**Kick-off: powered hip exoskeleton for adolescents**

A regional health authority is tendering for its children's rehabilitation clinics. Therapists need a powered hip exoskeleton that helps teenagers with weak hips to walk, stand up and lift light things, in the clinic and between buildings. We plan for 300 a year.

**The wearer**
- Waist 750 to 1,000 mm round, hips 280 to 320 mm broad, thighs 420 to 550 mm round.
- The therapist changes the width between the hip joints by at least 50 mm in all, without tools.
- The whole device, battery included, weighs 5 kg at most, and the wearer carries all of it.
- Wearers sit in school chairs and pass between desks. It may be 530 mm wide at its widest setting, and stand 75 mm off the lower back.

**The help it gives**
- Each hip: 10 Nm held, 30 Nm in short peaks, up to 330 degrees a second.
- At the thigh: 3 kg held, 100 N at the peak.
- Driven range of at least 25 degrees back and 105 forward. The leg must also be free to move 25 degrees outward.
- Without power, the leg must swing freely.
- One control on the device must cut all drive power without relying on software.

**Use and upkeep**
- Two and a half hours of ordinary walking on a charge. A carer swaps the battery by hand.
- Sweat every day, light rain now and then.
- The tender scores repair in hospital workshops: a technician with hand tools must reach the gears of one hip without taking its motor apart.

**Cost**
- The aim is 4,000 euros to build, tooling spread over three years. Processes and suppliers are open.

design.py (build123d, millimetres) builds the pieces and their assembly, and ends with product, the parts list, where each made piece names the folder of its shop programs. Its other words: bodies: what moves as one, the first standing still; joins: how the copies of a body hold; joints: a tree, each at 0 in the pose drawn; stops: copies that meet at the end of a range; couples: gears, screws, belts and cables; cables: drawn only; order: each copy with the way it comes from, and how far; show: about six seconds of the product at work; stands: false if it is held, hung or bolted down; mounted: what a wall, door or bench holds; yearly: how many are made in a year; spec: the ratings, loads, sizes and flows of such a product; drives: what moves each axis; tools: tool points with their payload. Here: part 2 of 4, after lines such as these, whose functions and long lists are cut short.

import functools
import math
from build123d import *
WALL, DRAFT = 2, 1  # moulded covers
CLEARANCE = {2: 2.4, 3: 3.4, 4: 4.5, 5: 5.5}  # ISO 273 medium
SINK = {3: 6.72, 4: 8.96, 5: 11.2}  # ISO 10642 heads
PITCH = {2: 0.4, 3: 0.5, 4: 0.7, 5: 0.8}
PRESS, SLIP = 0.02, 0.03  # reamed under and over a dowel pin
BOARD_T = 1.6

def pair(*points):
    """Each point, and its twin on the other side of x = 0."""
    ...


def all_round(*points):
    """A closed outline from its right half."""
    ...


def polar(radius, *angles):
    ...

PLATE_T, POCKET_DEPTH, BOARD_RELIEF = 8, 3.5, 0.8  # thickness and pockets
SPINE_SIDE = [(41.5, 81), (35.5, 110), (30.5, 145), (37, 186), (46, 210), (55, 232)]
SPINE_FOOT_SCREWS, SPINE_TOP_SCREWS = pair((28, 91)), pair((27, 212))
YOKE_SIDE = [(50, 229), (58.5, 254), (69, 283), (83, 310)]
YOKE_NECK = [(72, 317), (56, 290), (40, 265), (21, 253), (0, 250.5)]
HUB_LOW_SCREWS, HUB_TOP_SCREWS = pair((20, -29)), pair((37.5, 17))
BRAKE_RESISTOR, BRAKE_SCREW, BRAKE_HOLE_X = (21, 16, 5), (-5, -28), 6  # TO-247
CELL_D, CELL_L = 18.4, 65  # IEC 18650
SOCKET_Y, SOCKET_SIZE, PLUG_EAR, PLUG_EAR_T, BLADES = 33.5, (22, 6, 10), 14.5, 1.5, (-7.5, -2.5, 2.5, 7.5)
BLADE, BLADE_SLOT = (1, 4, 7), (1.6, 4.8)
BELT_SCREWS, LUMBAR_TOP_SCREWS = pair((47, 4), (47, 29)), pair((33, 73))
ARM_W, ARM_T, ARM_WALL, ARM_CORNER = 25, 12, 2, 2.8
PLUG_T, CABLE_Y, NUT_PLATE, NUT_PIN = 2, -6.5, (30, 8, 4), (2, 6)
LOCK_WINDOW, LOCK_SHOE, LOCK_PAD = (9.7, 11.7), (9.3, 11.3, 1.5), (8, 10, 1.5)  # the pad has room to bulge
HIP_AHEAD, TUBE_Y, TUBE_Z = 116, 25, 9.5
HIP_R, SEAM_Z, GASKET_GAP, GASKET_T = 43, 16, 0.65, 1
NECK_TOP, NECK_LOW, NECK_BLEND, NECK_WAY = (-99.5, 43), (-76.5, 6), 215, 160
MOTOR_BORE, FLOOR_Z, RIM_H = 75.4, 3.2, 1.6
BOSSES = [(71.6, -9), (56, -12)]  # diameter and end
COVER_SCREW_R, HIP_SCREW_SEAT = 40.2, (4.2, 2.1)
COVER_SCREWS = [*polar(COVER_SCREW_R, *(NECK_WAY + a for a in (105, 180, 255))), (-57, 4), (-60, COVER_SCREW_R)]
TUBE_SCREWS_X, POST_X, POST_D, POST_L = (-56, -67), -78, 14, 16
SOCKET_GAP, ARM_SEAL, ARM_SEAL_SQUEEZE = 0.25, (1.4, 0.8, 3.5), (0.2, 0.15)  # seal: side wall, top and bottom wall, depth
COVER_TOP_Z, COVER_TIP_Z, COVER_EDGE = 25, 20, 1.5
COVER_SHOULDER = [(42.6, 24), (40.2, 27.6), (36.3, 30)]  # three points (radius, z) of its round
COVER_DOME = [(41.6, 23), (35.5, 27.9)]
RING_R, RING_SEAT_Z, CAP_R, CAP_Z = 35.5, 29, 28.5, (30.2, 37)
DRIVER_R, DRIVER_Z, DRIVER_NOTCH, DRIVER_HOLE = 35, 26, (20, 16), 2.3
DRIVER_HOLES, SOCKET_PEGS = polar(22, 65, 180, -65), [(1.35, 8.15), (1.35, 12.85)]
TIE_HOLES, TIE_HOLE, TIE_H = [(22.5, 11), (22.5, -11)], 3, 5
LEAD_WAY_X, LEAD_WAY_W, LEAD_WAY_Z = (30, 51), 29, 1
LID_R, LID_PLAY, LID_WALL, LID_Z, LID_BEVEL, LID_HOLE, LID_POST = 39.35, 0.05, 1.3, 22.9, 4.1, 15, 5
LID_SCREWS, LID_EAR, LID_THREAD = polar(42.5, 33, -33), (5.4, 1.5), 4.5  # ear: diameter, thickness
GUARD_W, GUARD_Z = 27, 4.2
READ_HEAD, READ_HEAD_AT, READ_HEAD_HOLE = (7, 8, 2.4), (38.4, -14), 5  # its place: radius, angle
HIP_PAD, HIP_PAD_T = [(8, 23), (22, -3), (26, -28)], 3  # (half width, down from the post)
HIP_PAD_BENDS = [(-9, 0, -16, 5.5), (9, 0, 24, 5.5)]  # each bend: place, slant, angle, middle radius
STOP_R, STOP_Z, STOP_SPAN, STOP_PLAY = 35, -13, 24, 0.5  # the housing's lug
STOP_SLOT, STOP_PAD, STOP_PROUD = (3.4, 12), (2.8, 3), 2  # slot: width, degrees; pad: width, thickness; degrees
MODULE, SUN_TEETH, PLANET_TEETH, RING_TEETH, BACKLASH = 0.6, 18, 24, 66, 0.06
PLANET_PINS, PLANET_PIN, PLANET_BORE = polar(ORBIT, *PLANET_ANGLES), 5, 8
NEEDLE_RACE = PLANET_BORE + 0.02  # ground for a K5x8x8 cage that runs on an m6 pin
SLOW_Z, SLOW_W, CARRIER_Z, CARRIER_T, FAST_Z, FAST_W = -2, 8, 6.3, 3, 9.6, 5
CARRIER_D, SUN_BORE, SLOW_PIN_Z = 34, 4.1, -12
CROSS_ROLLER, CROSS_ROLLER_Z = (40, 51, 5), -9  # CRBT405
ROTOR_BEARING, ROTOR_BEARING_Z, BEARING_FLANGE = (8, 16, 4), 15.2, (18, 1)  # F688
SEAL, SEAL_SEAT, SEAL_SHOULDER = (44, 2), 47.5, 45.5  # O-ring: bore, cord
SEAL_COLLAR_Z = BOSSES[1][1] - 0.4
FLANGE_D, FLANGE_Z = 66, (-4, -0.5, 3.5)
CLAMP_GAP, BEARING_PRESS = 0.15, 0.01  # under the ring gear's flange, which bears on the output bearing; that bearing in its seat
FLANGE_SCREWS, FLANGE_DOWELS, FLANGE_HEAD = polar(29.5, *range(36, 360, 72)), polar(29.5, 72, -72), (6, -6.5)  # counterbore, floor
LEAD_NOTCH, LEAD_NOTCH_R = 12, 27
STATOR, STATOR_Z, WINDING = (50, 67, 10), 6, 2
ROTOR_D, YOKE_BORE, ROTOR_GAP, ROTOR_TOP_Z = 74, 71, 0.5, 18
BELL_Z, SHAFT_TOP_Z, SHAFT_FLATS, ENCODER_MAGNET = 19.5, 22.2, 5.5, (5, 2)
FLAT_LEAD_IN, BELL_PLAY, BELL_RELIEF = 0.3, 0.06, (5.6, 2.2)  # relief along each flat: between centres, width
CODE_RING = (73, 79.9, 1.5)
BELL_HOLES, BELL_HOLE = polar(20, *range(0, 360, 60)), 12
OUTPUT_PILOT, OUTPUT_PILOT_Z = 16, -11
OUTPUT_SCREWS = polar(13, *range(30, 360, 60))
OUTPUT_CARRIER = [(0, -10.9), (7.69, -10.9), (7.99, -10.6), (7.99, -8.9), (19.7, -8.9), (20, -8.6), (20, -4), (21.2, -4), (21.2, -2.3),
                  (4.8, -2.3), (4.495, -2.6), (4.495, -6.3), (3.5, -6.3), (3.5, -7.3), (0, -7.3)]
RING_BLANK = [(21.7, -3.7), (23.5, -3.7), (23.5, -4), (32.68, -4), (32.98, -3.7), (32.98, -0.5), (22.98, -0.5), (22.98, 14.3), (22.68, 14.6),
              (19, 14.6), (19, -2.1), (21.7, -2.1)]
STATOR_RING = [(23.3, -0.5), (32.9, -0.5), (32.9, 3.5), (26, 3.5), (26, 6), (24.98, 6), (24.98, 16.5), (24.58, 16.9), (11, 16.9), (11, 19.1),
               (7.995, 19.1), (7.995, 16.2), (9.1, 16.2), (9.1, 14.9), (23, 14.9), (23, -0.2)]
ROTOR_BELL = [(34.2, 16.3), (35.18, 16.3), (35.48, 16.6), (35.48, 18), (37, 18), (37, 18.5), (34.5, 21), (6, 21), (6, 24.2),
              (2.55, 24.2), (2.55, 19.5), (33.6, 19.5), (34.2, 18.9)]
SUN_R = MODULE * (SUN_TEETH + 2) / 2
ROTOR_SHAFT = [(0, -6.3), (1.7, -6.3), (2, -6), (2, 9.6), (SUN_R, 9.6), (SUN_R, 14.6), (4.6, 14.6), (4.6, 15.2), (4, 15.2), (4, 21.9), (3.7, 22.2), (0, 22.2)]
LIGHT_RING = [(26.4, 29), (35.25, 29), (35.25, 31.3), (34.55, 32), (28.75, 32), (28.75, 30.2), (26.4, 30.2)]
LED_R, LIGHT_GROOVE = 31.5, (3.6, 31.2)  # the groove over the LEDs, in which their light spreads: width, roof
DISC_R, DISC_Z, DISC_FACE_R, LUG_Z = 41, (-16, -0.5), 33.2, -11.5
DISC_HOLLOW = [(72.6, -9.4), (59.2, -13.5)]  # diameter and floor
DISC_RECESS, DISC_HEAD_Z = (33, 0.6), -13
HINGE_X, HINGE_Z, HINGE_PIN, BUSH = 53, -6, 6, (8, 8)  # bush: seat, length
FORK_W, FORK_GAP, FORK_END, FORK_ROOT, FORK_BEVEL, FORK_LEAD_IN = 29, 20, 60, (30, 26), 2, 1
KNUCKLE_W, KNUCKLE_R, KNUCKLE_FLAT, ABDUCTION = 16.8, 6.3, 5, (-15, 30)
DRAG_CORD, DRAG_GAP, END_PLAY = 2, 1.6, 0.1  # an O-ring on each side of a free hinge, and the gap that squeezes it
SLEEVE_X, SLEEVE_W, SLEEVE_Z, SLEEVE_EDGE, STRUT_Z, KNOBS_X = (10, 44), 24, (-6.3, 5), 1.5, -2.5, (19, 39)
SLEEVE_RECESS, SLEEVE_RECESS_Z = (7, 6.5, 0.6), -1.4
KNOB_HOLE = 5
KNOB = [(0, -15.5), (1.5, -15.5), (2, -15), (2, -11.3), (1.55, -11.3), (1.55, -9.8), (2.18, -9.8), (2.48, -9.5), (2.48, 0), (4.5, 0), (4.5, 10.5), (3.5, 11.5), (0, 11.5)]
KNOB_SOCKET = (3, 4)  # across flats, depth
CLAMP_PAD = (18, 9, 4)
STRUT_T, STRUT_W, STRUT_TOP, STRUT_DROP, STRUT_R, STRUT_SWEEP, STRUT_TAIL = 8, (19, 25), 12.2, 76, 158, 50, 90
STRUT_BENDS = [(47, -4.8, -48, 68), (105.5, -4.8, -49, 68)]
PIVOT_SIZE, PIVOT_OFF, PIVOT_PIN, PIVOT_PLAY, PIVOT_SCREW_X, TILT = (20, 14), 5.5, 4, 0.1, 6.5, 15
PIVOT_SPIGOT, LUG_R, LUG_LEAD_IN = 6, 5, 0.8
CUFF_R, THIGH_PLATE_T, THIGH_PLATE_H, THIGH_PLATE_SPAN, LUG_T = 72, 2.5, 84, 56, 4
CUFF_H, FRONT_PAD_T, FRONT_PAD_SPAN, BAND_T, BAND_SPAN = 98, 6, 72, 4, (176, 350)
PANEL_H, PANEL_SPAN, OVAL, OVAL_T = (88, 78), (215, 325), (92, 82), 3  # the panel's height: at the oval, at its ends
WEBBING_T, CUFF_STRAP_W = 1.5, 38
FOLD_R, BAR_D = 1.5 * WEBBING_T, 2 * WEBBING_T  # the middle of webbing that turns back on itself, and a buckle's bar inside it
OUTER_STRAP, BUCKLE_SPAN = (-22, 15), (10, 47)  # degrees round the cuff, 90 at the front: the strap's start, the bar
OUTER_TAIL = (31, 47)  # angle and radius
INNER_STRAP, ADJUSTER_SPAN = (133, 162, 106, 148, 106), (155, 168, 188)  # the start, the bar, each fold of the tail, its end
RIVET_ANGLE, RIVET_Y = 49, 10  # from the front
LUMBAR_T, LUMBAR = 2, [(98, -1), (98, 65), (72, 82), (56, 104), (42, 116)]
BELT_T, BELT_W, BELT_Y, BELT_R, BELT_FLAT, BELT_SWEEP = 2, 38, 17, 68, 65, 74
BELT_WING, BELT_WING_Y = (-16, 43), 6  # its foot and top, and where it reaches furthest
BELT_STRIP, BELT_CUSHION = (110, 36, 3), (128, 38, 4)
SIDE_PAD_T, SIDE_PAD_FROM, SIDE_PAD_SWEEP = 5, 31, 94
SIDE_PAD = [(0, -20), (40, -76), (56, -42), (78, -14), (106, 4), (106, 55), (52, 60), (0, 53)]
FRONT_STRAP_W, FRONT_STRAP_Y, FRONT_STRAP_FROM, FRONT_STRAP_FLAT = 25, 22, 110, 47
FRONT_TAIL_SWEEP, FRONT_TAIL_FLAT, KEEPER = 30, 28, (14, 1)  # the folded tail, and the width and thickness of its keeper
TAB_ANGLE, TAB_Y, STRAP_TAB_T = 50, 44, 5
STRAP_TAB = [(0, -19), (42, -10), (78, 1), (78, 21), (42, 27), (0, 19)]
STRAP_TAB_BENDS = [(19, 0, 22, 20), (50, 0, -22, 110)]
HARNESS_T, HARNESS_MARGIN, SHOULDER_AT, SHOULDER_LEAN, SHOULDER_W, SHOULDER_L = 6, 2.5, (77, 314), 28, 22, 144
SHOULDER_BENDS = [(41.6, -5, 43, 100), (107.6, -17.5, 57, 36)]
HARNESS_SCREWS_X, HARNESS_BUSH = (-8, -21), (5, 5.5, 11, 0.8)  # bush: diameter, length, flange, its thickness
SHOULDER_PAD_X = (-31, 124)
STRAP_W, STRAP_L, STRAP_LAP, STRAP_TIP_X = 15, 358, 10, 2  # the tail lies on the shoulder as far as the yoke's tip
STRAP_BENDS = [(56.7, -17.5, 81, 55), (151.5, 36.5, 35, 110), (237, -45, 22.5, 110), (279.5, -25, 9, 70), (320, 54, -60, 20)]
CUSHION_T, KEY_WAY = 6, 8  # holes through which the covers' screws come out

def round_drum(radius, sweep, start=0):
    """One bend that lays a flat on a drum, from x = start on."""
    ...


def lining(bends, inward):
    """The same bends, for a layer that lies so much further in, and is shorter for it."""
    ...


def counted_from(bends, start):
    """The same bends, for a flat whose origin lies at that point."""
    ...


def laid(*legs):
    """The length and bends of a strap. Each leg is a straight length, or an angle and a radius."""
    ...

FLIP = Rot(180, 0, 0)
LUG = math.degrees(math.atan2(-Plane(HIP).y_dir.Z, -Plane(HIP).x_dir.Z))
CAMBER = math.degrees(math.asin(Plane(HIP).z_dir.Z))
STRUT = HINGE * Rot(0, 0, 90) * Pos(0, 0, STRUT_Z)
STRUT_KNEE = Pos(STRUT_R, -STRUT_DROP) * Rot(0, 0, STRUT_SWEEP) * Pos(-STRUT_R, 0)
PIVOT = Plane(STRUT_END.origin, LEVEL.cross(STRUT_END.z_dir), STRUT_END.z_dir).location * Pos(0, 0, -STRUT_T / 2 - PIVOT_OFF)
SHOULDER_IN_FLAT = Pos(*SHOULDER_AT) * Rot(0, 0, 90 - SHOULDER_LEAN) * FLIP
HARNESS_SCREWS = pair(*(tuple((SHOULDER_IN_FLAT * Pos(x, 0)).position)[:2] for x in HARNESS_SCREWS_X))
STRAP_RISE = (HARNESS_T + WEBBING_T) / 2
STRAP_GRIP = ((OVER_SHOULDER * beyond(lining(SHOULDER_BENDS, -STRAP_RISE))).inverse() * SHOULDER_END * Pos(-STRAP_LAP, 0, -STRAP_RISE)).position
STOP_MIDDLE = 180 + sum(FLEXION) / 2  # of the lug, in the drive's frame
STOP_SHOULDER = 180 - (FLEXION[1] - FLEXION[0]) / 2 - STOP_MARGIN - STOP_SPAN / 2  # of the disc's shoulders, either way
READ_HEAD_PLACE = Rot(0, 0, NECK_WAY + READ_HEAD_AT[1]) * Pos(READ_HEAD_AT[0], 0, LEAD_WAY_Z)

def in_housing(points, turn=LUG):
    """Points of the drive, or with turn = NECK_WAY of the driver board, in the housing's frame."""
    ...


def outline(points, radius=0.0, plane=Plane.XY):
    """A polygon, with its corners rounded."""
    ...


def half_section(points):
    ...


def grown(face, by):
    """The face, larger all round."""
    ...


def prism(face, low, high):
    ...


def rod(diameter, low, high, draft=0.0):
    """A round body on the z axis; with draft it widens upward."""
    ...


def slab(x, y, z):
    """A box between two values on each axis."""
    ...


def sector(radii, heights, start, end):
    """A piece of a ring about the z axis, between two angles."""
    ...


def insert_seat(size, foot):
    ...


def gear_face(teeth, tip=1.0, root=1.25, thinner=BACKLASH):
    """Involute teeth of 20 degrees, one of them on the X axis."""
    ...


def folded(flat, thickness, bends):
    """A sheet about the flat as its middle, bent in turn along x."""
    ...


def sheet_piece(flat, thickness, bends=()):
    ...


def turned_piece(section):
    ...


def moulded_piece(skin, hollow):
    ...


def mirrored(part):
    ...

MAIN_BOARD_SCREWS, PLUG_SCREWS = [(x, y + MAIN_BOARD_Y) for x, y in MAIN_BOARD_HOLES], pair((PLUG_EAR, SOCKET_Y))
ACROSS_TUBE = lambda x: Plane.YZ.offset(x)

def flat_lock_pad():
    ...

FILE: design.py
def make_lock_pad():
    return sheet_piece(flat_lock_pad(), LOCK_PAD[2])


# ================================================================ Hip housing and drive
@functools.cache
def hip_outline():
    """The teardrop."""
    blend = polar(HIP_R, NECK_BLEND)[0]
    with BuildSketch() as sketch:
        with BuildLine():
            CenterArc((0, 0), HIP_R, NECK_BLEND, 450 - NECK_BLEND)
            Polyline((0, HIP_R), NECK_TOP, NECK_LOW)
            TangentArc(blend, NECK_LOW, tangent=polar(1, NECK_BLEND - 90)[0])
        make_face()
        fillet(sketch.vertices().sort_by(Axis.X)[0], 3.5)
    return sketch.face()


def arm_seal_plan(half):
    """The band behind the neck's slanted face, from where the tube's axis crosses it."""
    lean = (NECK_LOW[0] - NECK_TOP[0]) / (NECK_LOW[1] - NECK_TOP[1])
    deep = ARM_SEAL[2] * math.hypot(1, lean)
    face = outline([(lean * half, half), (-lean * half, -half), (deep - lean * half, -half), (deep + lean * half, half)])
    return face.fillet_2d(1.6, [v for v in face.vertices() if v.X - lean * v.Y > 1])


ARM_MOUTH = Pos(NECK_TOP[0] + (NECK_LOW[0] - NECK_TOP[0]) * (TUBE_Y - NECK_TOP[1]) / (NECK_LOW[1] - NECK_TOP[1]), TUBE_Y, TUBE_Z)
ARM_SEAL_SEAT = [size / 2 + wall - squeeze for size, wall, squeeze in zip((ARM_W, ARM_T), ARM_SEAL, ARM_SEAL_SQUEEZE)]
LID_TAPS = in_housing(LID_SCREWS, NECK_WAY)


def arm_seal_forms():
    """A rubber collar round the tube, squeezed between it, the neck and the cover's gasket."""
    half = ARM_T / 2 + ARM_SEAL[1]
    tube = outline(all_round((ARM_W / 2, -ARM_T / 2), (ARM_W / 2, ARM_T / 2)), ARM_CORNER, ACROSS_TUBE(-20))
    return prism(arm_seal_plan(ARM_W / 2 + ARM_SEAL[0]), -half, half), Solid.extrude(tube, (40, 0, 0))


def make_arm_seal():
    return moulded_piece(*arm_seal_forms())


@functools.cache
def make_hip_housing_right():
    floor = TUBE_Z - ARM_T / 2
    with BuildPart() as piece:
        extrude(hip_outline(), amount=SEAM_Z, dir=(0, 0, 1))
        # A rim that locates the cover outside it and the motor lid inside it
        with BuildSketch(Plane.XY.offset(SEAM_Z)):
            Circle(HIP_R - WALL - 0.2)
            Circle(LID_R + LID_PLAY, mode=Mode.SUBTRACT)
            with Locations(COVER_SCREWS[:3] + [0.95 * Vector(at) for at in LID_TAPS]):
                Circle(3.6, mode=Mode.SUBTRACT)
        extrude(amount=RIM_H)
        # The bearing's boss, and the lug that ends the hip's travel
        add([rod(diameter, end, 0) for diameter, end in BOSSES])
        add(sector((BOSSES[1][0] / 2, STOP_R), (STOP_Z, 0), *(LUG + STOP_MIDDLE + side * STOP_SPAN / 2 for side in (-1, 1))))
        bore, outside, width = CROSS_ROLLER
        seats = [(MOTOR_BORE, FLOOR_Z, 20), (FLANGE_D, FLANGE_Z[0] - CLAMP_GAP, 20), (outside - BEARING_PRESS, CROSS_ROLLER_Z, 20), (SEAL_SHOULDER, -20, 20),
                 (SEAL_SEAT, -20, BOSSES[1][1] + SEAL[1])]
        add([rod(*seat) for seat in seats], mode=Mode.SUBTRACT)
        # The arm's socket, the seat of its seal, and the leads' way under the rotor
        with BuildSketch(Plane.XY.offset(floor)):
            with Locations((-84, TUBE_Y)):
                RectangleRounded(80, ARM_W + 2 * SOCKET_GAP, 3.2)
        extrude(amount=20, mode=Mode.SUBTRACT)
        add(ARM_MOUTH * prism(arm_seal_plan(ARM_SEAL_SEAT[0]), -ARM_SEAL_SEAT[1], 20), mode=Mode.SUBTRACT)
        with BuildSketch(Plane.XY.offset(LEAD_WAY_Z)):
            with Locations(Rot(0, 0, NECK_WAY) * Pos(sum(LEAD_WAY_X) / 2, 0)):
                RectangleRounded(LEAD_WAY_X[1] - LEAD_WAY_X[0], LEAD_WAY_W, 3.2)
        extrude(amount=20, mode=Mode.SUBTRACT)
        add(READ_HEAD_PLACE * rod(READ_HEAD_HOLE, -LEAD_WAY_Z, 0), mode=Mode.SUBTRACT)
        with Locations(in_housing(FLANGE_SCREWS)):
            add([rod(CLEARANCE[3], -20, 0), rod(FLANGE_HEAD[0], -20, FLANGE_HEAD[1])], mode=Mode.SUBTRACT)
        with Locations(in_housing(FLANGE_DOWELS)):
            add(rod(3 - PRESS, -20, 0), mode=Mode.SUBTRACT)
        with Locations(LID_TAPS):
            add([rod(2, SEAM_Z - LID_THREAD, SEAM_Z), rod(2 - PITCH[2], SEAM_Z - LID_THREAD - 1, SEAM_Z)], mode=Mode.SUBTRACT)
        with Locations([Pos(*at) * FLIP for at in COVER_SCREWS]):
            add([rod(CLEARANCE[2], -20, 0), rod(HIP_SCREW_SEAT[0], -HIP_SCREW_SEAT[1], 0)], mode=Mode.SUBTRACT)
        with Locations([Pos(x, TUBE_Y) * FLIP for x in TUBE_SCREWS_X]):
            CounterSinkHole(CLEARANCE[4] / 2, SINK[4] / 2, counter_sink_angle=90)
        with Locations((POST_X, TUBE_Y)):
            Hole(CLEARANCE[4] / 2)
    return piece.part


def make_hip_housing_left():
    return mirrored(make_hip_housing_right())


def flat_hip_gasket():
    with BuildSketch() as sketch:
        add(hip_outline())
        add(grown(hip_outline(), -WALL), mode=Mode.SUBTRACT)
        with Locations(COVER_SCREWS[:3] + COVER_SCREWS[4:]):
            Circle(2.5)
        with Locations(Pos(*COVER_SCREWS[3]) * Rot(0, 0, 60) * Pos(-2.6, 0)):
            SlotCenterToCenter(5.2, 5)
        with Locations(COVER_SCREWS):
            Circle(1.55, mode=Mode.SUBTRACT)
    return sketch.face()


def make_hip_gasket():
    """The cover's inserts stand through it on the housing and set its squeeze."""
    return sheet_piece(flat_hip_gasket(), GASKET_T)


def hip_cover_body(inset):
    rim = SEAM_Z + GASKET_GAP - inset
    body = Solid.make_loft([Pos(0, 0, z) * grown(hip_outline(), -inset - (z - rim) * math.tan(math.radians(1.5))).outer_wire() for z in (rim, COVER_TOP_Z - inset)], ruled=True)
    slope = Rot(0, 0, NECK_WAY) * Pos(HIP_R + 1, 0, COVER_TOP_Z - inset) * Rot(0, math.degrees(math.atan2(COVER_TOP_Z - COVER_TIP_Z, 62)), 0)
    return body.split(Plane(slope), Keep.BOTTOM)


@functools.cache
def hip_cover_forms():
    rim, (foot, _, top), (low, high) = SEAM_Z + GASKET_GAP, COVER_SHOULDER, COVER_DOME
    body = hip_cover_body(0)
    body = body.fillet(COVER_EDGE, [e for e in body.edges() if e.bounding_box().min.Z > rim + 1 and hip_outline().outer_wire().distance_to(Vector(*tuple(e @ 0.5)[:2])) < 1])
    with BuildSketch(Plane.XZ) as shoulder:
        with BuildLine():
            ThreePointArc(*COVER_SHOULDER)
            Polyline(top, (0, top[1]), (0, rim + 1), (foot[0] + 0.1, rim + 1), foot)
        make_face()
    skin = body.fuse(Solid.revolve(shoulder.sketch.face(), 360, Axis.Z)).cut(rod(2 * RING_R, RING_SEAT_Z, 40))
    dome = Solid.make_cone(low[0], high[0], high[1] - low[1], Plane.XY.offset(low[1])) & prism(grown(hip_outline(), -WALL - 0.3), 0, 40)
    bosses = [Pos(*at) * rod(5, rim, 30, 0.6) for at in COVER_SCREWS]
    hollow = hip_cover_body(WALL).fuse(dome, rod(2 * RING_R - 4.4, DRIVER_Z, 40)).cut(*bosses)
    return skin, hollow.fuse(*[Pos(*at) * insert_seat(2, rim) for at in COVER_SCREWS])


@functools.cache
def make_hip_cover_right():
    return moulded_piece(*hip_cover_forms())


def make_hip_cover_left():
    return mirrored(make_hip_cover_right())


def make_light_ring():
    width, roof = LIGHT_GROOVE
    with BuildPart() as piece:
        revolve(half_section(LIGHT_RING), Axis.Z)
        add(rod(2 * LED_R + width, 0, roof).cut(rod(2 * LED_R - width, 0, roof)), mode=Mode.SUBTRACT)
    return piece.part


def hip_cap_forms():
    foot, top = CAP_Z
    skin, room = rod(2 * CAP_R, foot + 1.2, top, -11), rod(2 * (CAP_R - WALL) + 0.5, foot - 1, top - WALL, -9)
    skin = skin.fillet(1.2, skin.edges().sort_by(Axis.Z)[-1:]).fuse(rod(2 * CAP_R, foot, foot + 1.2))
    return skin, room


def make_hip_cap():
    return moulded_piece(*hip_cap_forms())


def motor_lid_forms():
    """Shuts the rotor in, down to the guard that the leads pass under, and centres the driver board over the magnet"""
    lean = math.tan(math.radians(0.6))

    def dish(inset):
        radius, top, bevel = LID_R - inset, LID_Z - inset, LID_BEVEL - 0.6 * inset
        edge = [(radius, SEAM_Z), (radius - lean * (top - bevel - SEAM_Z), top - bevel), (radius - bevel, top)]
        return Solid.revolve(half_section([(0, SEAM_Z), *edge, (0, top)]), 360, Axis.Z)

    taper, half = lean * (SEAM_Z - GUARD_Z), math.degrees(math.asin(GUARD_W / 2 / LID_R))
    blade = half_section([(LID_R - LID_WALL, SEAM_Z), (LID_R - LID_WALL + taper, GUARD_Z), (LID_R - taper, GUARD_Z), (LID_R, SEAM_Z)])
    guard = Rot(0, 0, -half - 1) * Solid.revolve(blade, 2 * half + 2, Axis.Z)
    guard &= Solid.extrude(outline(all_round((GUARD_W / 2 - 1, GUARD_Z), (GUARD_W / 2, SEAM_Z)), plane=Plane.YZ), (50, 0, 0))
    ears = [Solid.extrude(Pos(0, 0, SEAM_Z) * Face(Wire(Edge.make_line(0.9 * Vector(at), at)).offset_2d(LID_EAR[0] / 2)), (0, 0, LID_EAR[1])) for at in LID_SCREWS]
    posts = [Pos(*at) * rod(LID_POST, LID_Z - 1, DRIVER_Z, -0.6) for at in DRIVER_HOLES]
    notches = [Pos(*at) * rod(5.6, SEAM_Z, LID_Z, 0.6) for at in in_housing(COVER_SCREWS[:3], -NECK_WAY)]
    holes = [Pos(*at) * rod(1.75, SEAM_Z, DRIVER_Z, 0.5) for at in DRIVER_HOLES] + [Pos(*at) * rod(CLEARANCE[2], SEAM_Z, LID_Z) for at in LID_SCREWS]
    return dish(0).fuse(guard, *ears, *posts).cut(*notches, *holes, rod(LID_HOLE, SEAM_Z, DRIVER_Z, 0.6)), dish(LID_WALL)


def make_motor_lid():
    return moulded_piece(*motor_lid_forms())


def flat_driver_board():
    with BuildSketch() as sketch:
        Circle(DRIVER_R)
        with Locations((DRIVER_NOTCH[0] + 10, 0)):
            RectangleRounded(20, DRIVER_NOTCH[1], 2, mode=Mode.SUBTRACT)
        with Locations(DRIVER_HOLES):
            Circle(DRIVER_HOLE / 2, mode=Mode.SUBTRACT)
        with Locations(TIE_HOLES):
            Circle(TIE_HOLE / 2, mode=Mode.SUBTRACT)
    return sketch.face()


def make_driver_board():
    with BuildPart() as piece:
        extrude(flat_driver_board(), amount=BOARD_T, dir=(0, 0, 1))
        with Locations(SOCKET_PEGS):
            Hole(1.5)
    return piece.part


def make_output_carrier():
    with BuildPart() as piece:
        revolve(half_section(OUTPUT_CARRIER), Axis.Z)
        with Locations(PLANET_PINS):
            Hole((PLANET_PIN - PRESS) / 2)
        with Locations(OUTPUT_SCREWS):
            Hole(3 / 2)
    return piece.part


def ring_gaps():
    """What the broach takes from the ring gear: a ring tooth lies on the X axis."""
    return gear_face(RING_TEETH, 1.25, 0.9, -BACKLASH).rotate(Axis.Z, 180 / RING_TEETH)


def make_ring_gear():
    with BuildPart() as piece:
        revolve(half_section(RING_BLANK), Axis.Z)
        add(prism(ring_gaps(), FLANGE_Z[0], FAST_Z + FAST_W), mode=Mode.SUBTRACT)
        with Locations(FLANGE_SCREWS):
            Hole(CLEARANCE[3] / 2)
        with Locations(FLANGE_DOWELS):
            Hole((3 + SLIP) / 2)
    return piece.part


def make_stator_ring():
    """With the motor on it, it lifts off the gears when the five screws behind the output disc are out. The leads leave by one notch, on the left hip by the other."""
    with BuildPart() as piece:
        revolve(half_section(STATOR_RING), Axis.Z)
        with BuildSketch(Plane.XY.offset(FLANGE_Z[1])):
            with Locations([Rot(0, 0, side * (NECK_WAY - LUG)) * Pos(LEAD_NOTCH_R + 10, 0) for side in (1, -1)]):
                RectangleRounded(20, LEAD_NOTCH, 2.6)
        extrude(amount=FLANGE_Z[2] - FLANGE_Z[1], mode=Mode.SUBTRACT)
        with Locations(FLANGE_SCREWS):
            Hole(3 / 2)
        with Locations(FLANGE_DOWELS):
            Hole((3 + SLIP) / 2)
    return piece.part


def planet(width, bore):
    with BuildPart() as piece:
        extrude(gear_face(PLANET_TEETH), amount=width, dir=(0, 0, 1))
        Hole(bore / 2)
    return piece.part


def make_slow_planet():
    return planet(SLOW_W, NEEDLE_RACE)


def make_fast_planet():
    return planet(FAST_W, PLANET_BORE)


SUN_L = CARRIER_Z + CARRIER_T - SLOW_Z


def make_slow_sun():
    """Its teeth run on into the first carrier, as a spline."""
    with BuildPart() as piece:
        extrude(gear_face(SUN_TEETH), amount=SUN_L, dir=(0, 0, 1))
        Hole(SUN_BORE / 2)
    return piece.part


def spline_hole():
    return gear_face(SUN_TEETH, 1.1, 1.1, BACKLASH - 0.06)


def make_fast_carrier():
    with BuildPart() as piece:
        add(rod(CARRIER_D, 0, CARRIER_T))
        add(prism(spline_hole(), 0, CARRIER_T), mode=Mode.SUBTRACT)
        with Locations(PLANET_PINS):
            Hole((PLANET_PIN - PRESS) / 2)
    return piece.part


def make_rotor_shaft():
    with BuildPart() as piece:
        revolve(half_section(ROTOR_SHAFT), Axis.Z)
        add(rod(2 * SUN_R + 2, FAST_Z, FAST_Z + FAST_W).cut(prism(gear_face(SUN_TEETH, 1.05), FAST_Z, FAST_Z + FAST_W)), mode=Mode.SUBTRACT)
        flat = half_section([(0, BELL_Z - 0.2), (2, BELL_Z - 0.2), (2, SHAFT_TOP_Z), (-FLAT_LEAD_IN, SHAFT_TOP_Z), (0, SHAFT_TOP_Z - FLAT_LEAD_IN)])
        with PolarLocations(SHAFT_FLATS / 2, 2):
            add(Solid.extrude(Pos(0, -5) * flat, (0, 10, 0)), mode=Mode.SUBTRACT)
    return piece.part


def bell_bore():
    """The shaft's end with its two flats, and room for the retaining compound. The corners are relieved, so that each flat bears on its whole width."""
    with BuildSketch() as sketch:
        Circle((ROTOR_BEARING[0] + BELL_PLAY) / 2)
        Rectangle(SHAFT_FLATS + BELL_PLAY, 20, mode=Mode.INTERSECT)
        with PolarLocations((SHAFT_FLATS + BELL_PLAY - BELL_RELIEF[1]) / 2, 2):
            SlotCenterToCenter(*BELL_RELIEF, rotation=90)
    return sketch.face()


def make_rotor_bell():
    """Its aluminium hub holds the encoder's magnet beyond the steel shaft's end: about 48 mT reach the chip, which asks for 35 to 70."""
    with BuildPart() as piece:
        revolve(half_section(ROTOR_BELL), Axis.Z)
        add(prism(bell_bore(), BELL_Z, SHAFT_TOP_Z + 0.1), mode=Mode.SUBTRACT)
        with Locations(BELL_HOLES):
            Hole(BELL_HOLE / 2)
    return piece.part


STOP_SLOT_R = STOP_R + STOP_PLAY - STOP_SLOT[0] / 2


def stop_arc(width):
    """From the round end of the slot in one of the disc's shoulders to that of the other."""
    end = STOP_SHOULDER - STOP_SLOT[1] + math.degrees(width / 2 / STOP_SLOT_R)
    with BuildSketch() as sketch:
        SlotArc(Edge.make_three_point_arc(*polar(STOP_SLOT_R, end, 180, -end)), width)
    return sketch.face()


def wedge(start, end):
    """All that lies between two angles, less than a half turn apart."""
    return outline([(0, 0), *polar(100, start, (start + end) / 2, end)])


def flat_stop_pad():
    """Stands 1.2 mm out of its slot, so that it is squeezed by a seventh when the lug reaches the metal shoulder beside it"""
    return (stop_arc(STOP_PAD[0]) & wedge(0, STOP_SHOULDER + STOP_PROUD)).faces()[0]


def make_stop_pad():
    return sheet_piece(flat_stop_pad(), STOP_PAD[1])


def flat_cable_plug():
    """Shuts the tube round the cable"""
    with BuildSketch() as sketch:
        RectangleRounded(ARM_T - 2 * ARM_WALL, ARM_W - 2 * ARM_WALL, ARM_CORNER - ARM_WALL)
        with Locations((0, CABLE_Y)):
            Circle(2.05, mode=Mode.SUBTRACT)
    return sketch.face()


def make_cable_plug():
    return sheet_piece(flat_cable_plug(), PLUG_T)


POST = [(CLEARANCE[4] / 2, 0), (POST_D / 2, 0), (POST_D / 2, POST_L - 0.5), (POST_D / 2 - 0.5, POST_L), (CLEARANCE[4] / 2, POST_L)]


def make_pad_post():
    return turned_piece(POST)


def flat_hip_pad():
    with BuildSketch() as sketch:
        add(outline([(x, y) for y, x in all_round(*HIP_PAD)], 9))
        Circle(CLEARANCE[4] / 2, mode=Mode.SUBTRACT)
    return sketch.face()


def make_hip_pad():
    return sheet_piece(flat_hip_pad(), HIP_PAD_T, HIP_PAD_BENDS)


# ================================================================ Leg
def make_output_disc():
    face, rim = DISC_Z
    root = HINGE_X - KNUCKLE_R - 0.05
    with BuildPart() as piece:
        with BuildSketch(Plane.XY.offset(LUG_Z)) as sketch:
            Circle(DISC_R)
            add(outline([(x, y) for y, x in all_round(FORK_ROOT[::-1], (FORK_W / 2, HINGE_X - 6), (FORK_W / 2, FORK_END))]))
            fillet(sketch.vertices().filter_by(lambda v: DISC_R / 2 < v.X < HINGE_X), 8)
            with Locations((root + 10, 0)):
                Rectangle(20, FORK_GAP, mode=Mode.SUBTRACT)
            with Locations([(root - 0.2, side * (FORK_GAP / 2 - 1.6)) for side in (1, -1)]):
                SlotCenterToCenter(0.4, 3.2, mode=Mode.SUBTRACT)
            chamfer(sketch.vertices().group_by(Axis.X)[-1].filter_by(lambda v: abs(v.Y) < FORK_GAP / 2 + 0.1), FORK_LEAD_IN)
        extrude(amount=rim - LUG_Z)
        for z, way in ((rim, -1), (LUG_Z, 1)):
            bevel = outline([(FORK_END - FORK_BEVEL, z), (FORK_END, z), (FORK_END, z + way * FORK_BEVEL)], plane=Plane.XZ)
            extrude(bevel, amount=FORK_W, both=True, mode=Mode.SUBTRACT)
        add(Solid.make_cone(DISC_FACE_R, DISC_R, LUG_Z - face, Plane.XY.offset(face)))
        # Hollow round the bearing's boss; the hub carries the seal and clamps the inner ring, and its collar keeps the seal in its seat
        add([rod(diameter, floor, 0) for diameter, floor in DISC_HOLLOW], mode=Mode.SUBTRACT)
        add([rod(SEAL[0], DISC_HOLLOW[1][1], CROSS_ROLLER_Z), rod(SEAL_SEAT, DISC_HOLLOW[1][1], SEAL_COLLAR_Z)])
        # The housing's lug runs in this arc, and meets a shoulder at each end (110 MPa at peak torque); a slot in each takes a pad
        with BuildSketch(Plane.XY.offset(DISC_HOLLOW[1][1])):
            Circle(STOP_SLOT_R)
            Circle(BOSSES[1][0] / 2, mode=Mode.SUBTRACT)
            add(wedge(-STOP_SHOULDER, STOP_SHOULDER), mode=Mode.SUBTRACT)
            add(stop_arc(STOP_SLOT[0]))
        extrude(amount=20, mode=Mode.SUBTRACT)
        add(rod(CODE_RING[1] + 0.1, rim - CODE_RING[2], 0), mode=Mode.SUBTRACT)
        add([rod(OUTPUT_PILOT, OUTPUT_PILOT_Z - 0.2, 0), rod(DISC_RECESS[0], face, face + DISC_RECESS[1])], mode=Mode.SUBTRACT)
        with Locations(PLANET_PINS):
            add(rod(PLANET_PIN + SLIP, SLOW_PIN_Z - 1, 0).fuse(rod(PLANET_PIN - 0.2, SLOW_PIN_Z - 1.5, 0)), mode=Mode.SUBTRACT)
        with Locations(OUTPUT_SCREWS):
            add([rod(CLEARANCE[3], face, 0), rod(6, face, DISC_HEAD_Z)], mode=Mode.SUBTRACT)
        add(Pos(HINGE_X, 0, HINGE_Z) * Rot(90, 0, 0) * rod(HINGE_PIN + SLIP, -20, 20), mode=Mode.SUBTRACT)
    return piece.part


def nose(radius, angles, reach):
    """Corners of a knuckle that faces -x: round between two flats, which meet a wall at the two angles."""
    touch = [Vector(-radius, 0).rotate(Axis.Z, -a) for a in angles]
    ends = [p + Vector(0, side * reach).rotate(Axis.Z, -a) for p, a, side in zip(touch, angles, (-1, 1))]
    return ends[0], touch[0], Vector(-radius, 0).rotate(Axis.Z, -sum(angles) / 2), touch[1], ends[1]


def make_hinge_block():
    low, start, middle, end, high = nose(KNUCKLE_R, [a - CAMBER for a in ABDUCTION], KNUCKLE_FLAT)
    with BuildPart() as piece:
        with BuildSketch(Plane.XZ):
            with BuildLine():
                ThreePointArc(start, middle, end)
                Polyline(end, high, (2, high.Y), (7, SLEEVE_Z[1]), (SLEEVE_X[0], SLEEVE_Z[1]), (SLEEVE_X[0], SLEEVE_Z[0]), (-2, SLEEVE_Z[0]), low, start)
            make_face()
            Circle(BUSH[0] / 2, mode=Mode.SUBTRACT)
        extrude(amount=KNUCKLE_W / 2, both=True)
        add(slab(SLEEVE_X, (-SLEEVE_W / 2, SLEEVE_W / 2), SLEEVE_Z))
        chamfer(piece.edges().filter_by(Axis.X).filter_by(lambda e: e.center().Z > 0 and abs(e.center().Y) > KNUCKLE_W / 2 + 1), SLEEVE_EDGE)
        with BuildSketch(Plane.XY.offset(STRUT_Z + STRUT_T / 2)):
            with Locations((STRUT_TOP - 0.2 + 25, 0)):
                RectangleRounded(50, STRUT_W[0] + 0.3, 2.6)
        extrude(amount=-STRUT_T, mode=Mode.SUBTRACT)
        with Locations([(x, 0) for x in KNOBS_X]):
            Hole(KNOB_HOLE / 2)
        # Two recesses in each side
        length, height, depth = SLEEVE_RECESS
        with BuildSketch(Plane.XZ.offset(SLEEVE_W / 2), Plane.XZ.offset(-SLEEVE_W / 2)):
            with Locations([(x, SLEEVE_RECESS_Z) for x in KNOBS_X]):
                RectangleRounded(length, height, 1.6)
        extrude(amount=depth, both=True, mode=Mode.SUBTRACT)
    return piece.part

def make_strut_knob():
    """A shoulder screw: its shank fits reamed holes in sleeve and strut, so that the two knobs carry the torque as dowels"""
    with BuildPart() as piece:
        revolve(half_section(KNOB), Axis.Z)
        with BuildSketch(Plane.XY.offset(KNOB[-1][1])):
            RegularPolygon(KNOB_SOCKET[0] / 2, 6, major_radius=False)
        extrude(amount=-KNOB_SOCKET[1], mode=Mode.SUBTRACT)
        add(rod(KNOB_SOCKET[0], KNOB[-1][1] - KNOB_SOCKET[1] - 1, KNOB[-1][1]), mode=Mode.SUBTRACT)
    return piece.part


def flat_clamp_pad():
    return outline(all_round((CLAMP_PAD[1] / 2, -CLAMP_PAD[0] / 2), (CLAMP_PAD[1] / 2, CLAMP_PAD[0] / 2)), 2)


def make_clamp_pad():
    with BuildPart() as piece:
        extrude(flat_clamp_pad(), amount=CLAMP_PAD[2] / 2, both=True)
        Hole(4 / 2)
    return piece.part


def flat_strut():
    narrow, wide = (w / 2 for w in STRUT_W)
    knee = lambda x, y: (STRUT_KNEE * Pos(x, y)).position
    with BuildSketch() as sketch:
        with BuildLine():
            Polyline((-narrow, -STRUT_DROP), (-narrow, -STRUT_TOP), (narrow, -STRUT_TOP), (narrow, -STRUT_DROP))
            for side in (1, -1):
                Spline((side * narrow, -STRUT_DROP), knee(side * wide, 0), tangents=((0, -1), knee(0, -1) - knee(0, 0)))
                Line(knee(side * wide, 0), knee(side * wide, -STRUT_TAIL - 2))
            ThreePointArc(knee(wide, -STRUT_TAIL - 2), knee(0, -STRUT_TAIL - 2 - wide), knee(-wide, -STRUT_TAIL - 2))
        make_face()
        fillet(sketch.vertices().group_by(Axis.Y)[-1], 3)
    return sketch.face()


STRUT_HOLES = [(Pos(0, -x), KNOB_HOLE) for x in KNOBS_X]
STRUT_HOLES += [(STRUT.inverse() * PIVOT * Pos(side * PIVOT_SCREW_X, 0, PIVOT_OFF + STRUT_T / 2), CLEARANCE[3]) for side in (1, -1)]


@functools.cache
def make_strut_right():
    with BuildPart() as piece:
        add(folded(flat_strut(), STRUT_T, STRUT_BENDS))
        add([place * rod(diameter, -STRUT_T, STRUT_T) for place, diameter in STRUT_HOLES], mode=Mode.SUBTRACT)
    return piece.part


def make_strut_left():
    return mirrored(make_strut_right())


def make_pivot_block():
    """Its two flats stop the thigh plate's tilt, and a spigot on each side carries an O-ring"""
    low, start, middle, end, high = (Vector(p.Y, p.X) for p in nose(PIVOT_OFF - 0.1, (-TILT, TILT), 9))
    with BuildPart() as piece:
        with BuildSketch(Plane.XZ):
            with BuildLine():
                ThreePointArc(start, middle, end)
                Polyline(end, high, (high.X, PIVOT_OFF), (low.X, PIVOT_OFF), low, start)
            make_face()
        extrude(amount=PIVOT_SIZE[1] / 2, both=True)
        reach = LUG_Y - 2 * END_PLAY
        add(Rot(90, 0, 0) * rod(PIVOT_SPIGOT, -reach, reach))
        add(Rot(90, 0, 0) * rod(PIVOT_PIN - PRESS, -reach, reach), mode=Mode.SUBTRACT)
        with Locations(pair((PIVOT_SCREW_X, 0))):
            Hole(3 / 2)
    return piece.part


RIVET_HOLES = [Rot(side * RIVET_ANGLE, 0, 0) * Pos(y, 0, CUFF_R) for side in (1, -1) for y in (RIVET_Y, -RIVET_Y)]
THIGH_PLATE_FOOT = (CUFF_R - THIGH_PLATE_T) * math.cos(math.radians(THIGH_PLATE_SPAN))
LUG_Y = PIVOT_SIZE[1] / 2 + DRAG_GAP


def thigh_plate_forms():
    """X runs down the thigh's axis, Z forward."""
    half = CUFF_R * math.sin(math.radians(THIGH_PLATE_SPAN))
    drum = lambda radius: Rot(0, 90, 0) * rod(2 * radius, -60, 60)
    plan = outline(all_round((THIGH_PLATE_H / 2, -half), (THIGH_PLATE_H / 2, half)), 6)
    skin = drum(CUFF_R) & Solid.extrude_taper(Pos(0, 0, THIGH_PLATE_FOOT) * plan, (0, 0, 40), DRAFT)
    with BuildSketch(Plane.XZ.offset(-LUG_Y)) as lug:
        with Locations((0, CUFF_R + PIVOT_OFF)):
            Circle(LUG_R)
        add(outline(all_round((8, CUFF_R - 2), (LUG_R - 0.25, CUFF_R + PIVOT_OFF + 1.4))))
    root = Pos(0, LUG_Y + LUG_T / 2, CUFF_R - 2) * Face.make_rect(20, LUG_T)
    lug = Solid.extrude(Pos(0, -1) * lug.sketch.face(), (0, LUG_T + 2, 0)) & Solid.extrude_taper(root, (0, 0, 15), 0.6)
    lug = lug.split(Plane((0, LUG_Y + LUG_LEAD_IN, CUFF_R + PIVOT_OFF + LUG_R), z_dir=(0, -1.5, 1)), Keep.BOTTOM)
    return skin.fuse(lug, lug.mirror(Plane.XZ)), drum(CUFF_R - THIGH_PLATE_T)


def make_thigh_plate():
    with BuildPart() as piece:
        add(moulded_piece(*thigh_plate_forms()))
        add(Pos(0, 0, CUFF_R + PIVOT_OFF) * Rot(90, 0, 0) * rod(PIVOT_PIN + PIVOT_PLAY, -20, 20), mode=Mode.SUBTRACT)
        add([place * rod(3.1, -4, 1) for place in RIVET_HOLES], mode=Mode.SUBTRACT)
    return piece.part


# ================================================================ Cuffs, belt and harness
def arc_length(radius, sweep):
    return radius * math.radians(sweep)


def band(length, height, corner, holes=(), hole=0.0):
    """A strip from x = 0 on."""
    with BuildSketch() as sketch:
        RectangleRounded(length, height, corner, align=(Align.MIN, Align.CENTER))
        if holes:
            with Locations(holes):
                Circle(hole / 2, mode=Mode.SUBTRACT)
    return sketch.face()


# Each layer of the cuff: its middle radius, and the angle at which it starts and through which it runs.
FRONT_PAD_ARC = (CUFF_R - THIGH_PLATE_T - FRONT_PAD_T / 2, 90 - FRONT_PAD_SPAN, 2 * FRONT_PAD_SPAN)
BAND_ARC = (CUFF_R - WEBBING_T - BAND_T / 2, BAND_SPAN[0], BAND_SPAN[1] - BAND_SPAN[0])
PANEL_ARC = (CUFF_R - WEBBING_T / 2, PANEL_SPAN[0], PANEL_SPAN[1] - PANEL_SPAN[0])
OVAL_SWEEP = math.degrees((OVAL[0] - 3) / PANEL_ARC[0])
OVAL_ARC = (CUFF_R - WEBBING_T + OVAL_T / 2, 270 - OVAL_SWEEP / 2, OVAL_SWEEP)
length_of = lambda arc: arc_length(arc[0], arc[2])
bends_of = lambda arc: round_drum(arc[0], arc[2])
LAYER = 2 * FOLD_R  # from one layer of a folded strap to the next
INNER_STRAP_R, OUTER_STRAP_R = CUFF_R + WEBBING_T / 2, CUFF_R - WEBBING_T / 2


def zigzag(radius, *runs):
    """The legs of a strap that runs to and fro on a drum, a layer further out each time. Each run: straight lengths, and (degrees,) round the drum."""
    legs = []
    for k, run in enumerate(runs):
        outward = (-1) ** k
        legs += [(-180 * outward, FOLD_R)] * (k > 0) + [(-outward * leg[0], radius + k * LAYER) if isinstance(leg, tuple) else leg for leg in run]
    return legs


INNER_STRAP_L, INNER_STRAP_BENDS = laid(*zigzag(INNER_STRAP_R, *([(abs(b - a),)] for a, b in zip(INNER_STRAP, INNER_STRAP[1:]))))
# The outer strap turns round the buckle's bar, and its end comes down on its first layer.
OUTER_STRAP_L, OUTER_STRAP_BENDS = laid((OUTER_STRAP[0] - OUTER_STRAP[1], OUTER_STRAP_R), (180, FOLD_R), OUTER_TAIL)


def flat_front_pad():
    return band(length_of(FRONT_PAD_ARC), CUFF_H - 2, 14)


def make_front_pad():
    return sheet_piece(flat_front_pad(), FRONT_PAD_T, bends_of(FRONT_PAD_ARC))


def flat_cuff_band():
    return band(length_of(BAND_ARC), CUFF_H, 34)


def make_cuff_band():
    return sheet_piece(flat_cuff_band(), BAND_T, bends_of(BAND_ARC))


def flat_cuff_panel():
    with BuildSketch() as sketch:
        half, (middle, end) = length_of(PANEL_ARC) / 2, (height / 2 for height in PANEL_H)
        add(Pos(half, 0) * outline(all_round((half / 4, -middle), (half, -end), (half, end), (half / 4, middle)), 2))
        with Locations((half, 0)):
            Ellipse(OVAL[0] / 2 + 0.6, OVAL[1] / 2 + 0.2, mode=Mode.SUBTRACT)
    return sketch.face()


def make_cuff_panel():
    return sheet_piece(flat_cuff_panel(), WEBBING_T, bends_of(PANEL_ARC))


def flat_cuff_oval():
    with BuildSketch() as sketch:
        with Locations((length_of(OVAL_ARC) / 2, 0)):
            Ellipse(length_of(OVAL_ARC) / 2 + 1.3, OVAL[1] / 2 - 0.3)
    return sketch.face()


def make_cuff_oval():
    return sheet_piece(flat_cuff_oval(), OVAL_T, bends_of(OVAL_ARC))


def flat_inner_strap():
    x = arc_length(INNER_STRAP_R, 90 + RIVET_ANGLE - INNER_STRAP[0])
    return band(INNER_STRAP_L, CUFF_STRAP_W, 2, [(x, RIVET_Y), (x, -RIVET_Y)], 3.2)


def make_inner_strap():
    return sheet_piece(flat_inner_strap(), WEBBING_T, INNER_STRAP_BENDS)


def flat_outer_strap():
    return band(OUTER_STRAP_L, CUFF_STRAP_W, 2)


def make_outer_strap():
    return sheet_piece(flat_outer_strap(), WEBBING_T, OUTER_STRAP_BENDS)


def with_holes(face, points, diameter):
    with BuildSketch() as sketch:
        add(face)
        with Locations(points):
            Circle(diameter / 2, mode=Mode.SUBTRACT)
    return sketch.face()


def flat_lumbar_plate():
    plate = with_holes(outline(all_round(*LUMBAR), 7), LUMBAR_TOP_SCREWS, CLEARANCE[4])
    return with_holes(with_holes(plate, PLUG_SCREWS + BELT_SCREWS, CLEARANCE[3]), HUB_TOP_SCREWS + SPINE_FOOT_SCREWS, KEY_WAY)


def make_lumbar_plate():
    return sheet_piece(flat_lumbar_plate(), LUMBAR_T)


def flat_lumbar_cushion():
    low = BELT_Y + BELT_W / 2 + 1
    return with_holes(outline(all_round((76, low), (76, 62), (64, 70), (47, 88), (33, 107)), 5), LUMBAR_TOP_SCREWS + SPINE_FOOT_SCREWS, KEY_WAY + 2)


def make_lumbar_cushion():
    return sheet_piece(flat_lumbar_cushion(), CUSHION_T)


def flat_back_cushion():
    return with_holes(outline(all_round((30, 134), (37, 176), (53, 240)), 8), SPINE_TOP_SCREWS, KEY_WAY)


def make_back_cushion():
    return sheet_piece(flat_back_cushion(), CUSHION_T)


BELT_BENDS = round_drum(BELT_R + BELT_T / 2, BELT_SWEEP, BELT_FLAT)


on_belt = lambda points: [(x, y - BELT_Y) for x, y in points]


def flat_belt():
    """Each end widens into a rounded wing, which is sewn on a side pad."""
    root, tip = (BELT_FLAT + arc_length(BELT_R + BELT_T / 2, angle) for angle in (SIDE_PAD_FROM + 4, BELT_SWEEP))
    low, high, far, half = BELT_WING[0] - BELT_Y, BELT_WING[1] - BELT_Y, BELT_WING_Y - BELT_Y, BELT_W / 2
    with BuildSketch() as sketch:
        with BuildLine():
            Polyline((0, half), (root, half), (root, high))
            Spline((root, high), (tip, far), tangents=((1, 0), (0, -1)))
            Spline((tip, far), (root, low), tangents=((0, -1), (-1, 0)))
            Polyline((root, low), (root, -half), (0, -half))
            mirror(about=Plane.YZ)
        make_face()
    return with_holes(with_holes(sketch.face(), on_belt(BELT_SCREWS), CLEARANCE[3]), on_belt(HUB_TOP_SCREWS), KEY_WAY)


def make_belt():
    with BuildPart() as piece:
        add(folded(flat_belt().split(Plane.YZ), BELT_T, BELT_BENDS))
        mirror(about=Plane.YZ)
    return piece.part


def flat_belt_strip():
    return with_holes(Pos(-BELT_STRIP[0] / 2, 0) * band(*BELT_STRIP[:2], 4), on_belt(HUB_TOP_SCREWS), KEY_WAY)


def make_belt_strip():
    """Clamps the belt over its whole width, so that the drives' reaction pulls on this and not on holes in the cloth"""
    with BuildPart() as piece:
        extrude(flat_belt_strip(), amount=BELT_STRIP[2], dir=(0, 0, -1))
        with Locations([Pos(x, y, -BELT_STRIP[2]) * FLIP for x, y in on_belt(BELT_SCREWS)]):
            CounterSinkHole(CLEARANCE[3] / 2, SINK[3] / 2, counter_sink_angle=90)
    return piece.part


def flat_belt_cushion():
    cushion = with_holes(Pos(-BELT_CUSHION[0] / 2, 0) * band(*BELT_CUSHION[:2], 6), on_belt(HUB_TOP_SCREWS), KEY_WAY)
    return with_holes(cushion, on_belt(BELT_SCREWS), KEY_WAY / 2)


def make_belt_cushion():
    return sheet_piece(flat_belt_cushion(), BELT_CUSHION[2])


SIDE_PAD_BENDS = round_drum(BELT_R - SIDE_PAD_T / 2, SIDE_PAD_SWEEP)


def flat_side_pad():
    return outline(SIDE_PAD, 5)


@functools.cache
def make_side_pad_right():
    return sheet_piece(flat_side_pad(), SIDE_PAD_T, SIDE_PAD_BENDS)


def make_side_pad_left():
    return mirrored(make_side_pad_right())


FRONT_STRAP_R = BELT_R + WEBBING_T / 2
FRONT_STRAP_L, FRONT_STRAP_BENDS = laid(*zigzag(FRONT_STRAP_R, [(180 - FRONT_STRAP_FROM,), FRONT_STRAP_FLAT], [FRONT_STRAP_FLAT, (FRONT_TAIL_SWEEP,)],
                                                [(FRONT_TAIL_SWEEP,), FRONT_TAIL_FLAT], [FRONT_TAIL_FLAT, (FRONT_TAIL_SWEEP,)]))


def flat_front_strap():
    return band(FRONT_STRAP_L, FRONT_STRAP_W, 2)


def make_front_strap():
    return sheet_piece(flat_front_strap(), WEBBING_T, FRONT_STRAP_BENDS)


def flat_strap_tab():
    """X runs up, Y rearward."""
    return outline([(x, -y) for x, y in STRAP_TAB], 8)


@functools.cache
def make_strap_tab_right():
    return sheet_piece(flat_strap_tab(), STRAP_TAB_T, STRAP_TAB_BENDS)


def make_strap_tab_left():
    return mirrored(make_strap_tab_right())


def flat_harness():
    """The padding of the yoke, which runs on over both shoulders."""
    foot = SPINE_SIDE[-1][1] + 0.5
    arm = lambda x, y: (SHOULDER_IN_FLAT * Pos(x, y)).position
    half, outer, inner = SHOULDER_W / 2, [(x + HARNESS_MARGIN, y) for x, y in YOKE_SIDE[1:3]], [(x - HARNESS_MARGIN * 0.7, y + HARNESS_MARGIN) for x, y in YOKE_NECK[1:4]]
    bottom, along = (0, YOKE_NECK[-1][1] + HARNESS_MARGIN), arm(1, 0) - arm(0, 0)
    with BuildSketch() as sketch:
        with BuildLine():
            Line((0, foot), (53.5, foot))
            Spline((53.5, foot), *outer, arm(0, half), tangents=((0.3, 1), along))
            Polyline(arm(0, half), arm(SHOULDER_L, half), arm(SHOULDER_L, -half), arm(0, -half))
            Spline(arm(0, -half), *inner, bottom, tangents=(-along, (-1, 0)))
            mirror(about=Plane.YZ)
        make_face()
    return with_holes(sketch.face(), HARNESS_SCREWS, HARNESS_BUSH[0] + 0.1)


def make_harness():
    with BuildPart() as piece:
        half = SHOULDER_IN_FLAT.inverse() * flat_harness().split(Plane.YZ)
        add(SHOULDER_IN_FLAT * folded(half, HARNESS_T, SHOULDER_BENDS))
        mirror(about=Plane.YZ)
    return piece.part


SHOULDER_PAD_BENDS = lining(SHOULDER_BENDS, (HARNESS_T + CUSHION_T) / 2)


def flat_shoulder_pad():
    start, end = SHOULDER_PAD_X
    with BuildSketch() as sketch:
        add(outline([(start, -SHOULDER_W / 2), (end, 2 - SHOULDER_W / 2), (end, 2 + SHOULDER_W / 2), (start, SHOULDER_W / 2)], 6))
        # The harness screws' heads lie 4 mm deep in this slot
        with Locations((sum(HARNESS_SCREWS_X) / 2, 0)):
            SlotCenterToCenter(HARNESS_SCREWS_X[0] - HARNESS_SCREWS_X[1], HARNESS_BUSH[2] + 0.4, mode=Mode.SUBTRACT)
    return sketch.face()


@functools.cache
def make_shoulder_pad_right():
    return sheet_piece(flat_shoulder_pad(), CUSHION_T, SHOULDER_PAD_BENDS)


def make_shoulder_pad_left():
    return mirrored(make_shoulder_pad_right())


STRAP_TAIL = STRAP_GRIP.X - STRAP_TIP_X
SHOULDER_STRAP_BENDS = counted_from(lining(SHOULDER_BENDS, -STRAP_RISE), Vector(STRAP_TIP_X, STRAP_GRIP.Y)) + counted_from(STRAP_BENDS, Vector(-STRAP_TAIL, 0))


def flat_shoulder_strap():
    """It runs through its cam buckle, and has 120 mm to let out."""
    return band(STRAP_TAIL + STRAP_L, STRAP_W, 1)


@functools.cache
def make_shoulder_strap_right():
    return sheet_piece(flat_shoulder_strap(), WEBBING_T, SHOULDER_STRAP_BENDS)


def make_shoulder_strap_left():
    return mirrored(make_shoulder_strap_right())


# ================================================================ Bought pieces
def screw(size, length, head):
    """The head as a half section, above z = 0 unless it is sunk, with its hexagon socket."""
    tip = 0.12 * size
    with BuildPart() as piece:
        revolve(half_section([(0, -length), (size / 2 - tip, -length), (size / 2, tip - length), *head, (0, head[-1][1])]), Axis.Z)
        with BuildSketch(Plane.XY.offset(head[-1][1])):
            RegularPolygon(0.38 * size, 6)
        extrude(amount=-0.4 * size, mode=Mode.SUBTRACT)
    return piece.part


@functools.cache
def cap_screw(size, length):
    head = {2: 3.8, 3: 5.5}[size] / 2
    return screw(size, length, [(size / 2, 0), (head, 0), (head, 0.9 * size), (head - 0.08 * size, size)])


@functools.cache
def button_screw(size, length):
    head = 0.95 * size
    return screw(size, length, [(size / 2, 0), (head, 0), (head, 0.08 * size), (0.87 * size, 0.22 * size), (0.65 * size, 0.42 * size), (0.4 * size, 0.55 * size)])


@functools.cache
def sunk_screw(size, length):
    return screw(size, length, [(size / 2, (size - SINK[size]) / 2), (SINK[size] / 2, 0)])


@functools.cache
def tapping_screw(length):
    return screw(2.2, length, [(1.1, 0), (2.1, 0), (2.1, 1.05), (1.4, 1.8)])


@functools.cache
def dowel(diameter, length):
    r, c = diameter / 2, diameter / 10
    return turned_piece([(0, 0), (r - c, 0), (r, c), (r, length - c), (r - c, length), (0, length)])


@functools.cache
def ring(bore, outside, width, low=0.0):
    return turned_piece([(bore / 2, low), (outside / 2, low), (outside / 2, low + width), (bore / 2, low + width)])


def inner_ring(bore, outside, width):
    return ring(bore, bore + 0.325 * (outside - bore), width)


def outer_ring(bore, outside, width):
    """With its balls or rollers, and shields."""
    race, shield, r = bore / 2 + 0.175 * (outside - bore), outside / 2 - 0.16 * (outside - bore), outside / 2
    return turned_piece([(race, 0.3), (shield, 0.3), (shield, 0), (r, 0), (r, width), (shield, width), (shield, width - 0.3), (race, width - 0.3)])


def flanged_outer_ring():
    with BuildPart() as piece:
        add(outer_ring(*ROTOR_BEARING))
        add(ring(ROTOR_BEARING[1] - 1, *BEARING_FLANGE))
    return piece.part


def make_read_head():
    """Its nose looks through the housing's floor at the code ring, 0.5 away."""
    with BuildPart() as piece:
        Box(*READ_HEAD, align=(Align.CENTER, Align.CENTER, Align.MIN))
        add(rod(READ_HEAD_HOLE - 0.1, -LEAD_WAY_Z, 0))
    return piece.part


def make_brake_resistor():
    """On its screw's hole; its two legs point along X."""
    length, width, height = BRAKE_RESISTOR
    with BuildPart() as piece:
        add(slab((-BRAKE_HOLE_X, length - BRAKE_HOLE_X), (-width / 2, width / 2), (0, height)))
        Hole(3.6 / 2)
        with Locations([(length - BRAKE_HOLE_X + 1.5, side * 5.1, height / 2) for side in (1, -1)]):
            Box(3, 1.5, 0.8)
    return piece.part


def make_stator():
    bore, outside, stack = STATOR
    with BuildPart() as piece:
        add(ring(bore, bore + 4, stack))
        with PolarLocations(0, 24):
            add(slab((bore / 2 + 1.5, outside / 2 - 0.9), (-2.9, 2.9), (-WINDING, stack + WINDING)))
            add(slab((outside / 2 - 1, outside / 2 + 1), (-3.6, 3.6), (0, stack)))
        add(rod(outside, -WINDING, stack + WINDING), mode=Mode.INTERSECT)
    return piece.part


def make_rotor():
    with BuildPart() as piece:
        add(ring(YOKE_BORE, ROTOR_D, ROTOR_TOP_Z - STATOR_Z))
        with PolarLocations(0, 28):
            add(slab((STATOR[1] / 2 + ROTOR_GAP, YOKE_BORE / 2 + 0.1), (-3.2, 3.2), (0, STATOR[2])))
    return piece.part


def make_hinge_bush():
    """From its outer end, which stands out of the knuckle and carries an O-ring."""
    seat, length = BUSH
    return ring(HINGE_PIN + 0.04, seat + 0.04, length, -length)


def make_harness_bush():
    diameter, length, flange, lip = HARNESS_BUSH
    return turned_piece([(1.6, 0), (diameter / 2, 0), (diameter / 2, length), (flange / 2, length), (flange / 2, length + lip), (1.6, length + lip)])


@functools.cache
def o_ring(bore, cord):
    with BuildPart() as piece:
        Torus((bore + cord) / 2, cord / 2)
    return piece.part


def make_cable_tie():
    with BuildPart() as piece:
        with BuildSketch(Plane.YZ):
            RectangleRounded(2 * TIE_HOLES[0][1] + 1, TIE_H + 2, 1.3)
            RectangleRounded(2 * TIE_HOLES[0][1] - 1, TIE_H, 0.3, mode=Mode.SUBTRACT)
        extrude(amount=1.25, both=True)
    return piece.part


@functools.cache
def make_cell():
    r = CELL_D / 2
    return turned_piece([(0, 0), (r - 0.4, 0), (r, 0.5), (r, CELL_L - 1.7), (r - 0.4, CELL_L - 1.2), (3.3, CELL_L - 1.2), (3.3, CELL_L), (0, CELL_L)])


def make_battery_socket():
    with BuildPart() as piece:
        Box(*SOCKET_SIZE, align=(Align.CENTER, Align.CENTER, Align.MIN))
        # Tapered mouths and roomy slots: only the floating contacts inside touch the blades.
        with Locations([(x, 0) for x in BLADES]):
            Box(*BLADE_SLOT, 2 * BLADE[2] + 1, mode=Mode.SUBTRACT)
            add(Solid.extrude_taper(Face.make_rect(BLADE_SLOT[0] + 0.8, BLADE_SLOT[1] + 0.8), (0, 0, 0.8), 30), mode=Mode.SUBTRACT)
    return piece.part


def make_battery_plug():
    with BuildPart() as piece:
        with BuildSketch():
            SlotCenterToCenter(2 * PLUG_EAR, SOCKET_SIZE[1])
            with Locations(pair((PLUG_EAR, 0))):
                Circle(CLEARANCE[2] / 2, mode=Mode.SUBTRACT)
        extrude(amount=PLUG_EAR_T)
        Box(*SOCKET_SIZE[:2], POCKET_DEPTH, align=(Align.CENTER, Align.CENTER, Align.MIN))
        with Locations([(x, 0) for x in BLADES]):
            Box(*BLADE[:2], POCKET_DEPTH + BLADE[2], align=(Align.CENTER, Align.CENTER, Align.MIN))
    return piece.part
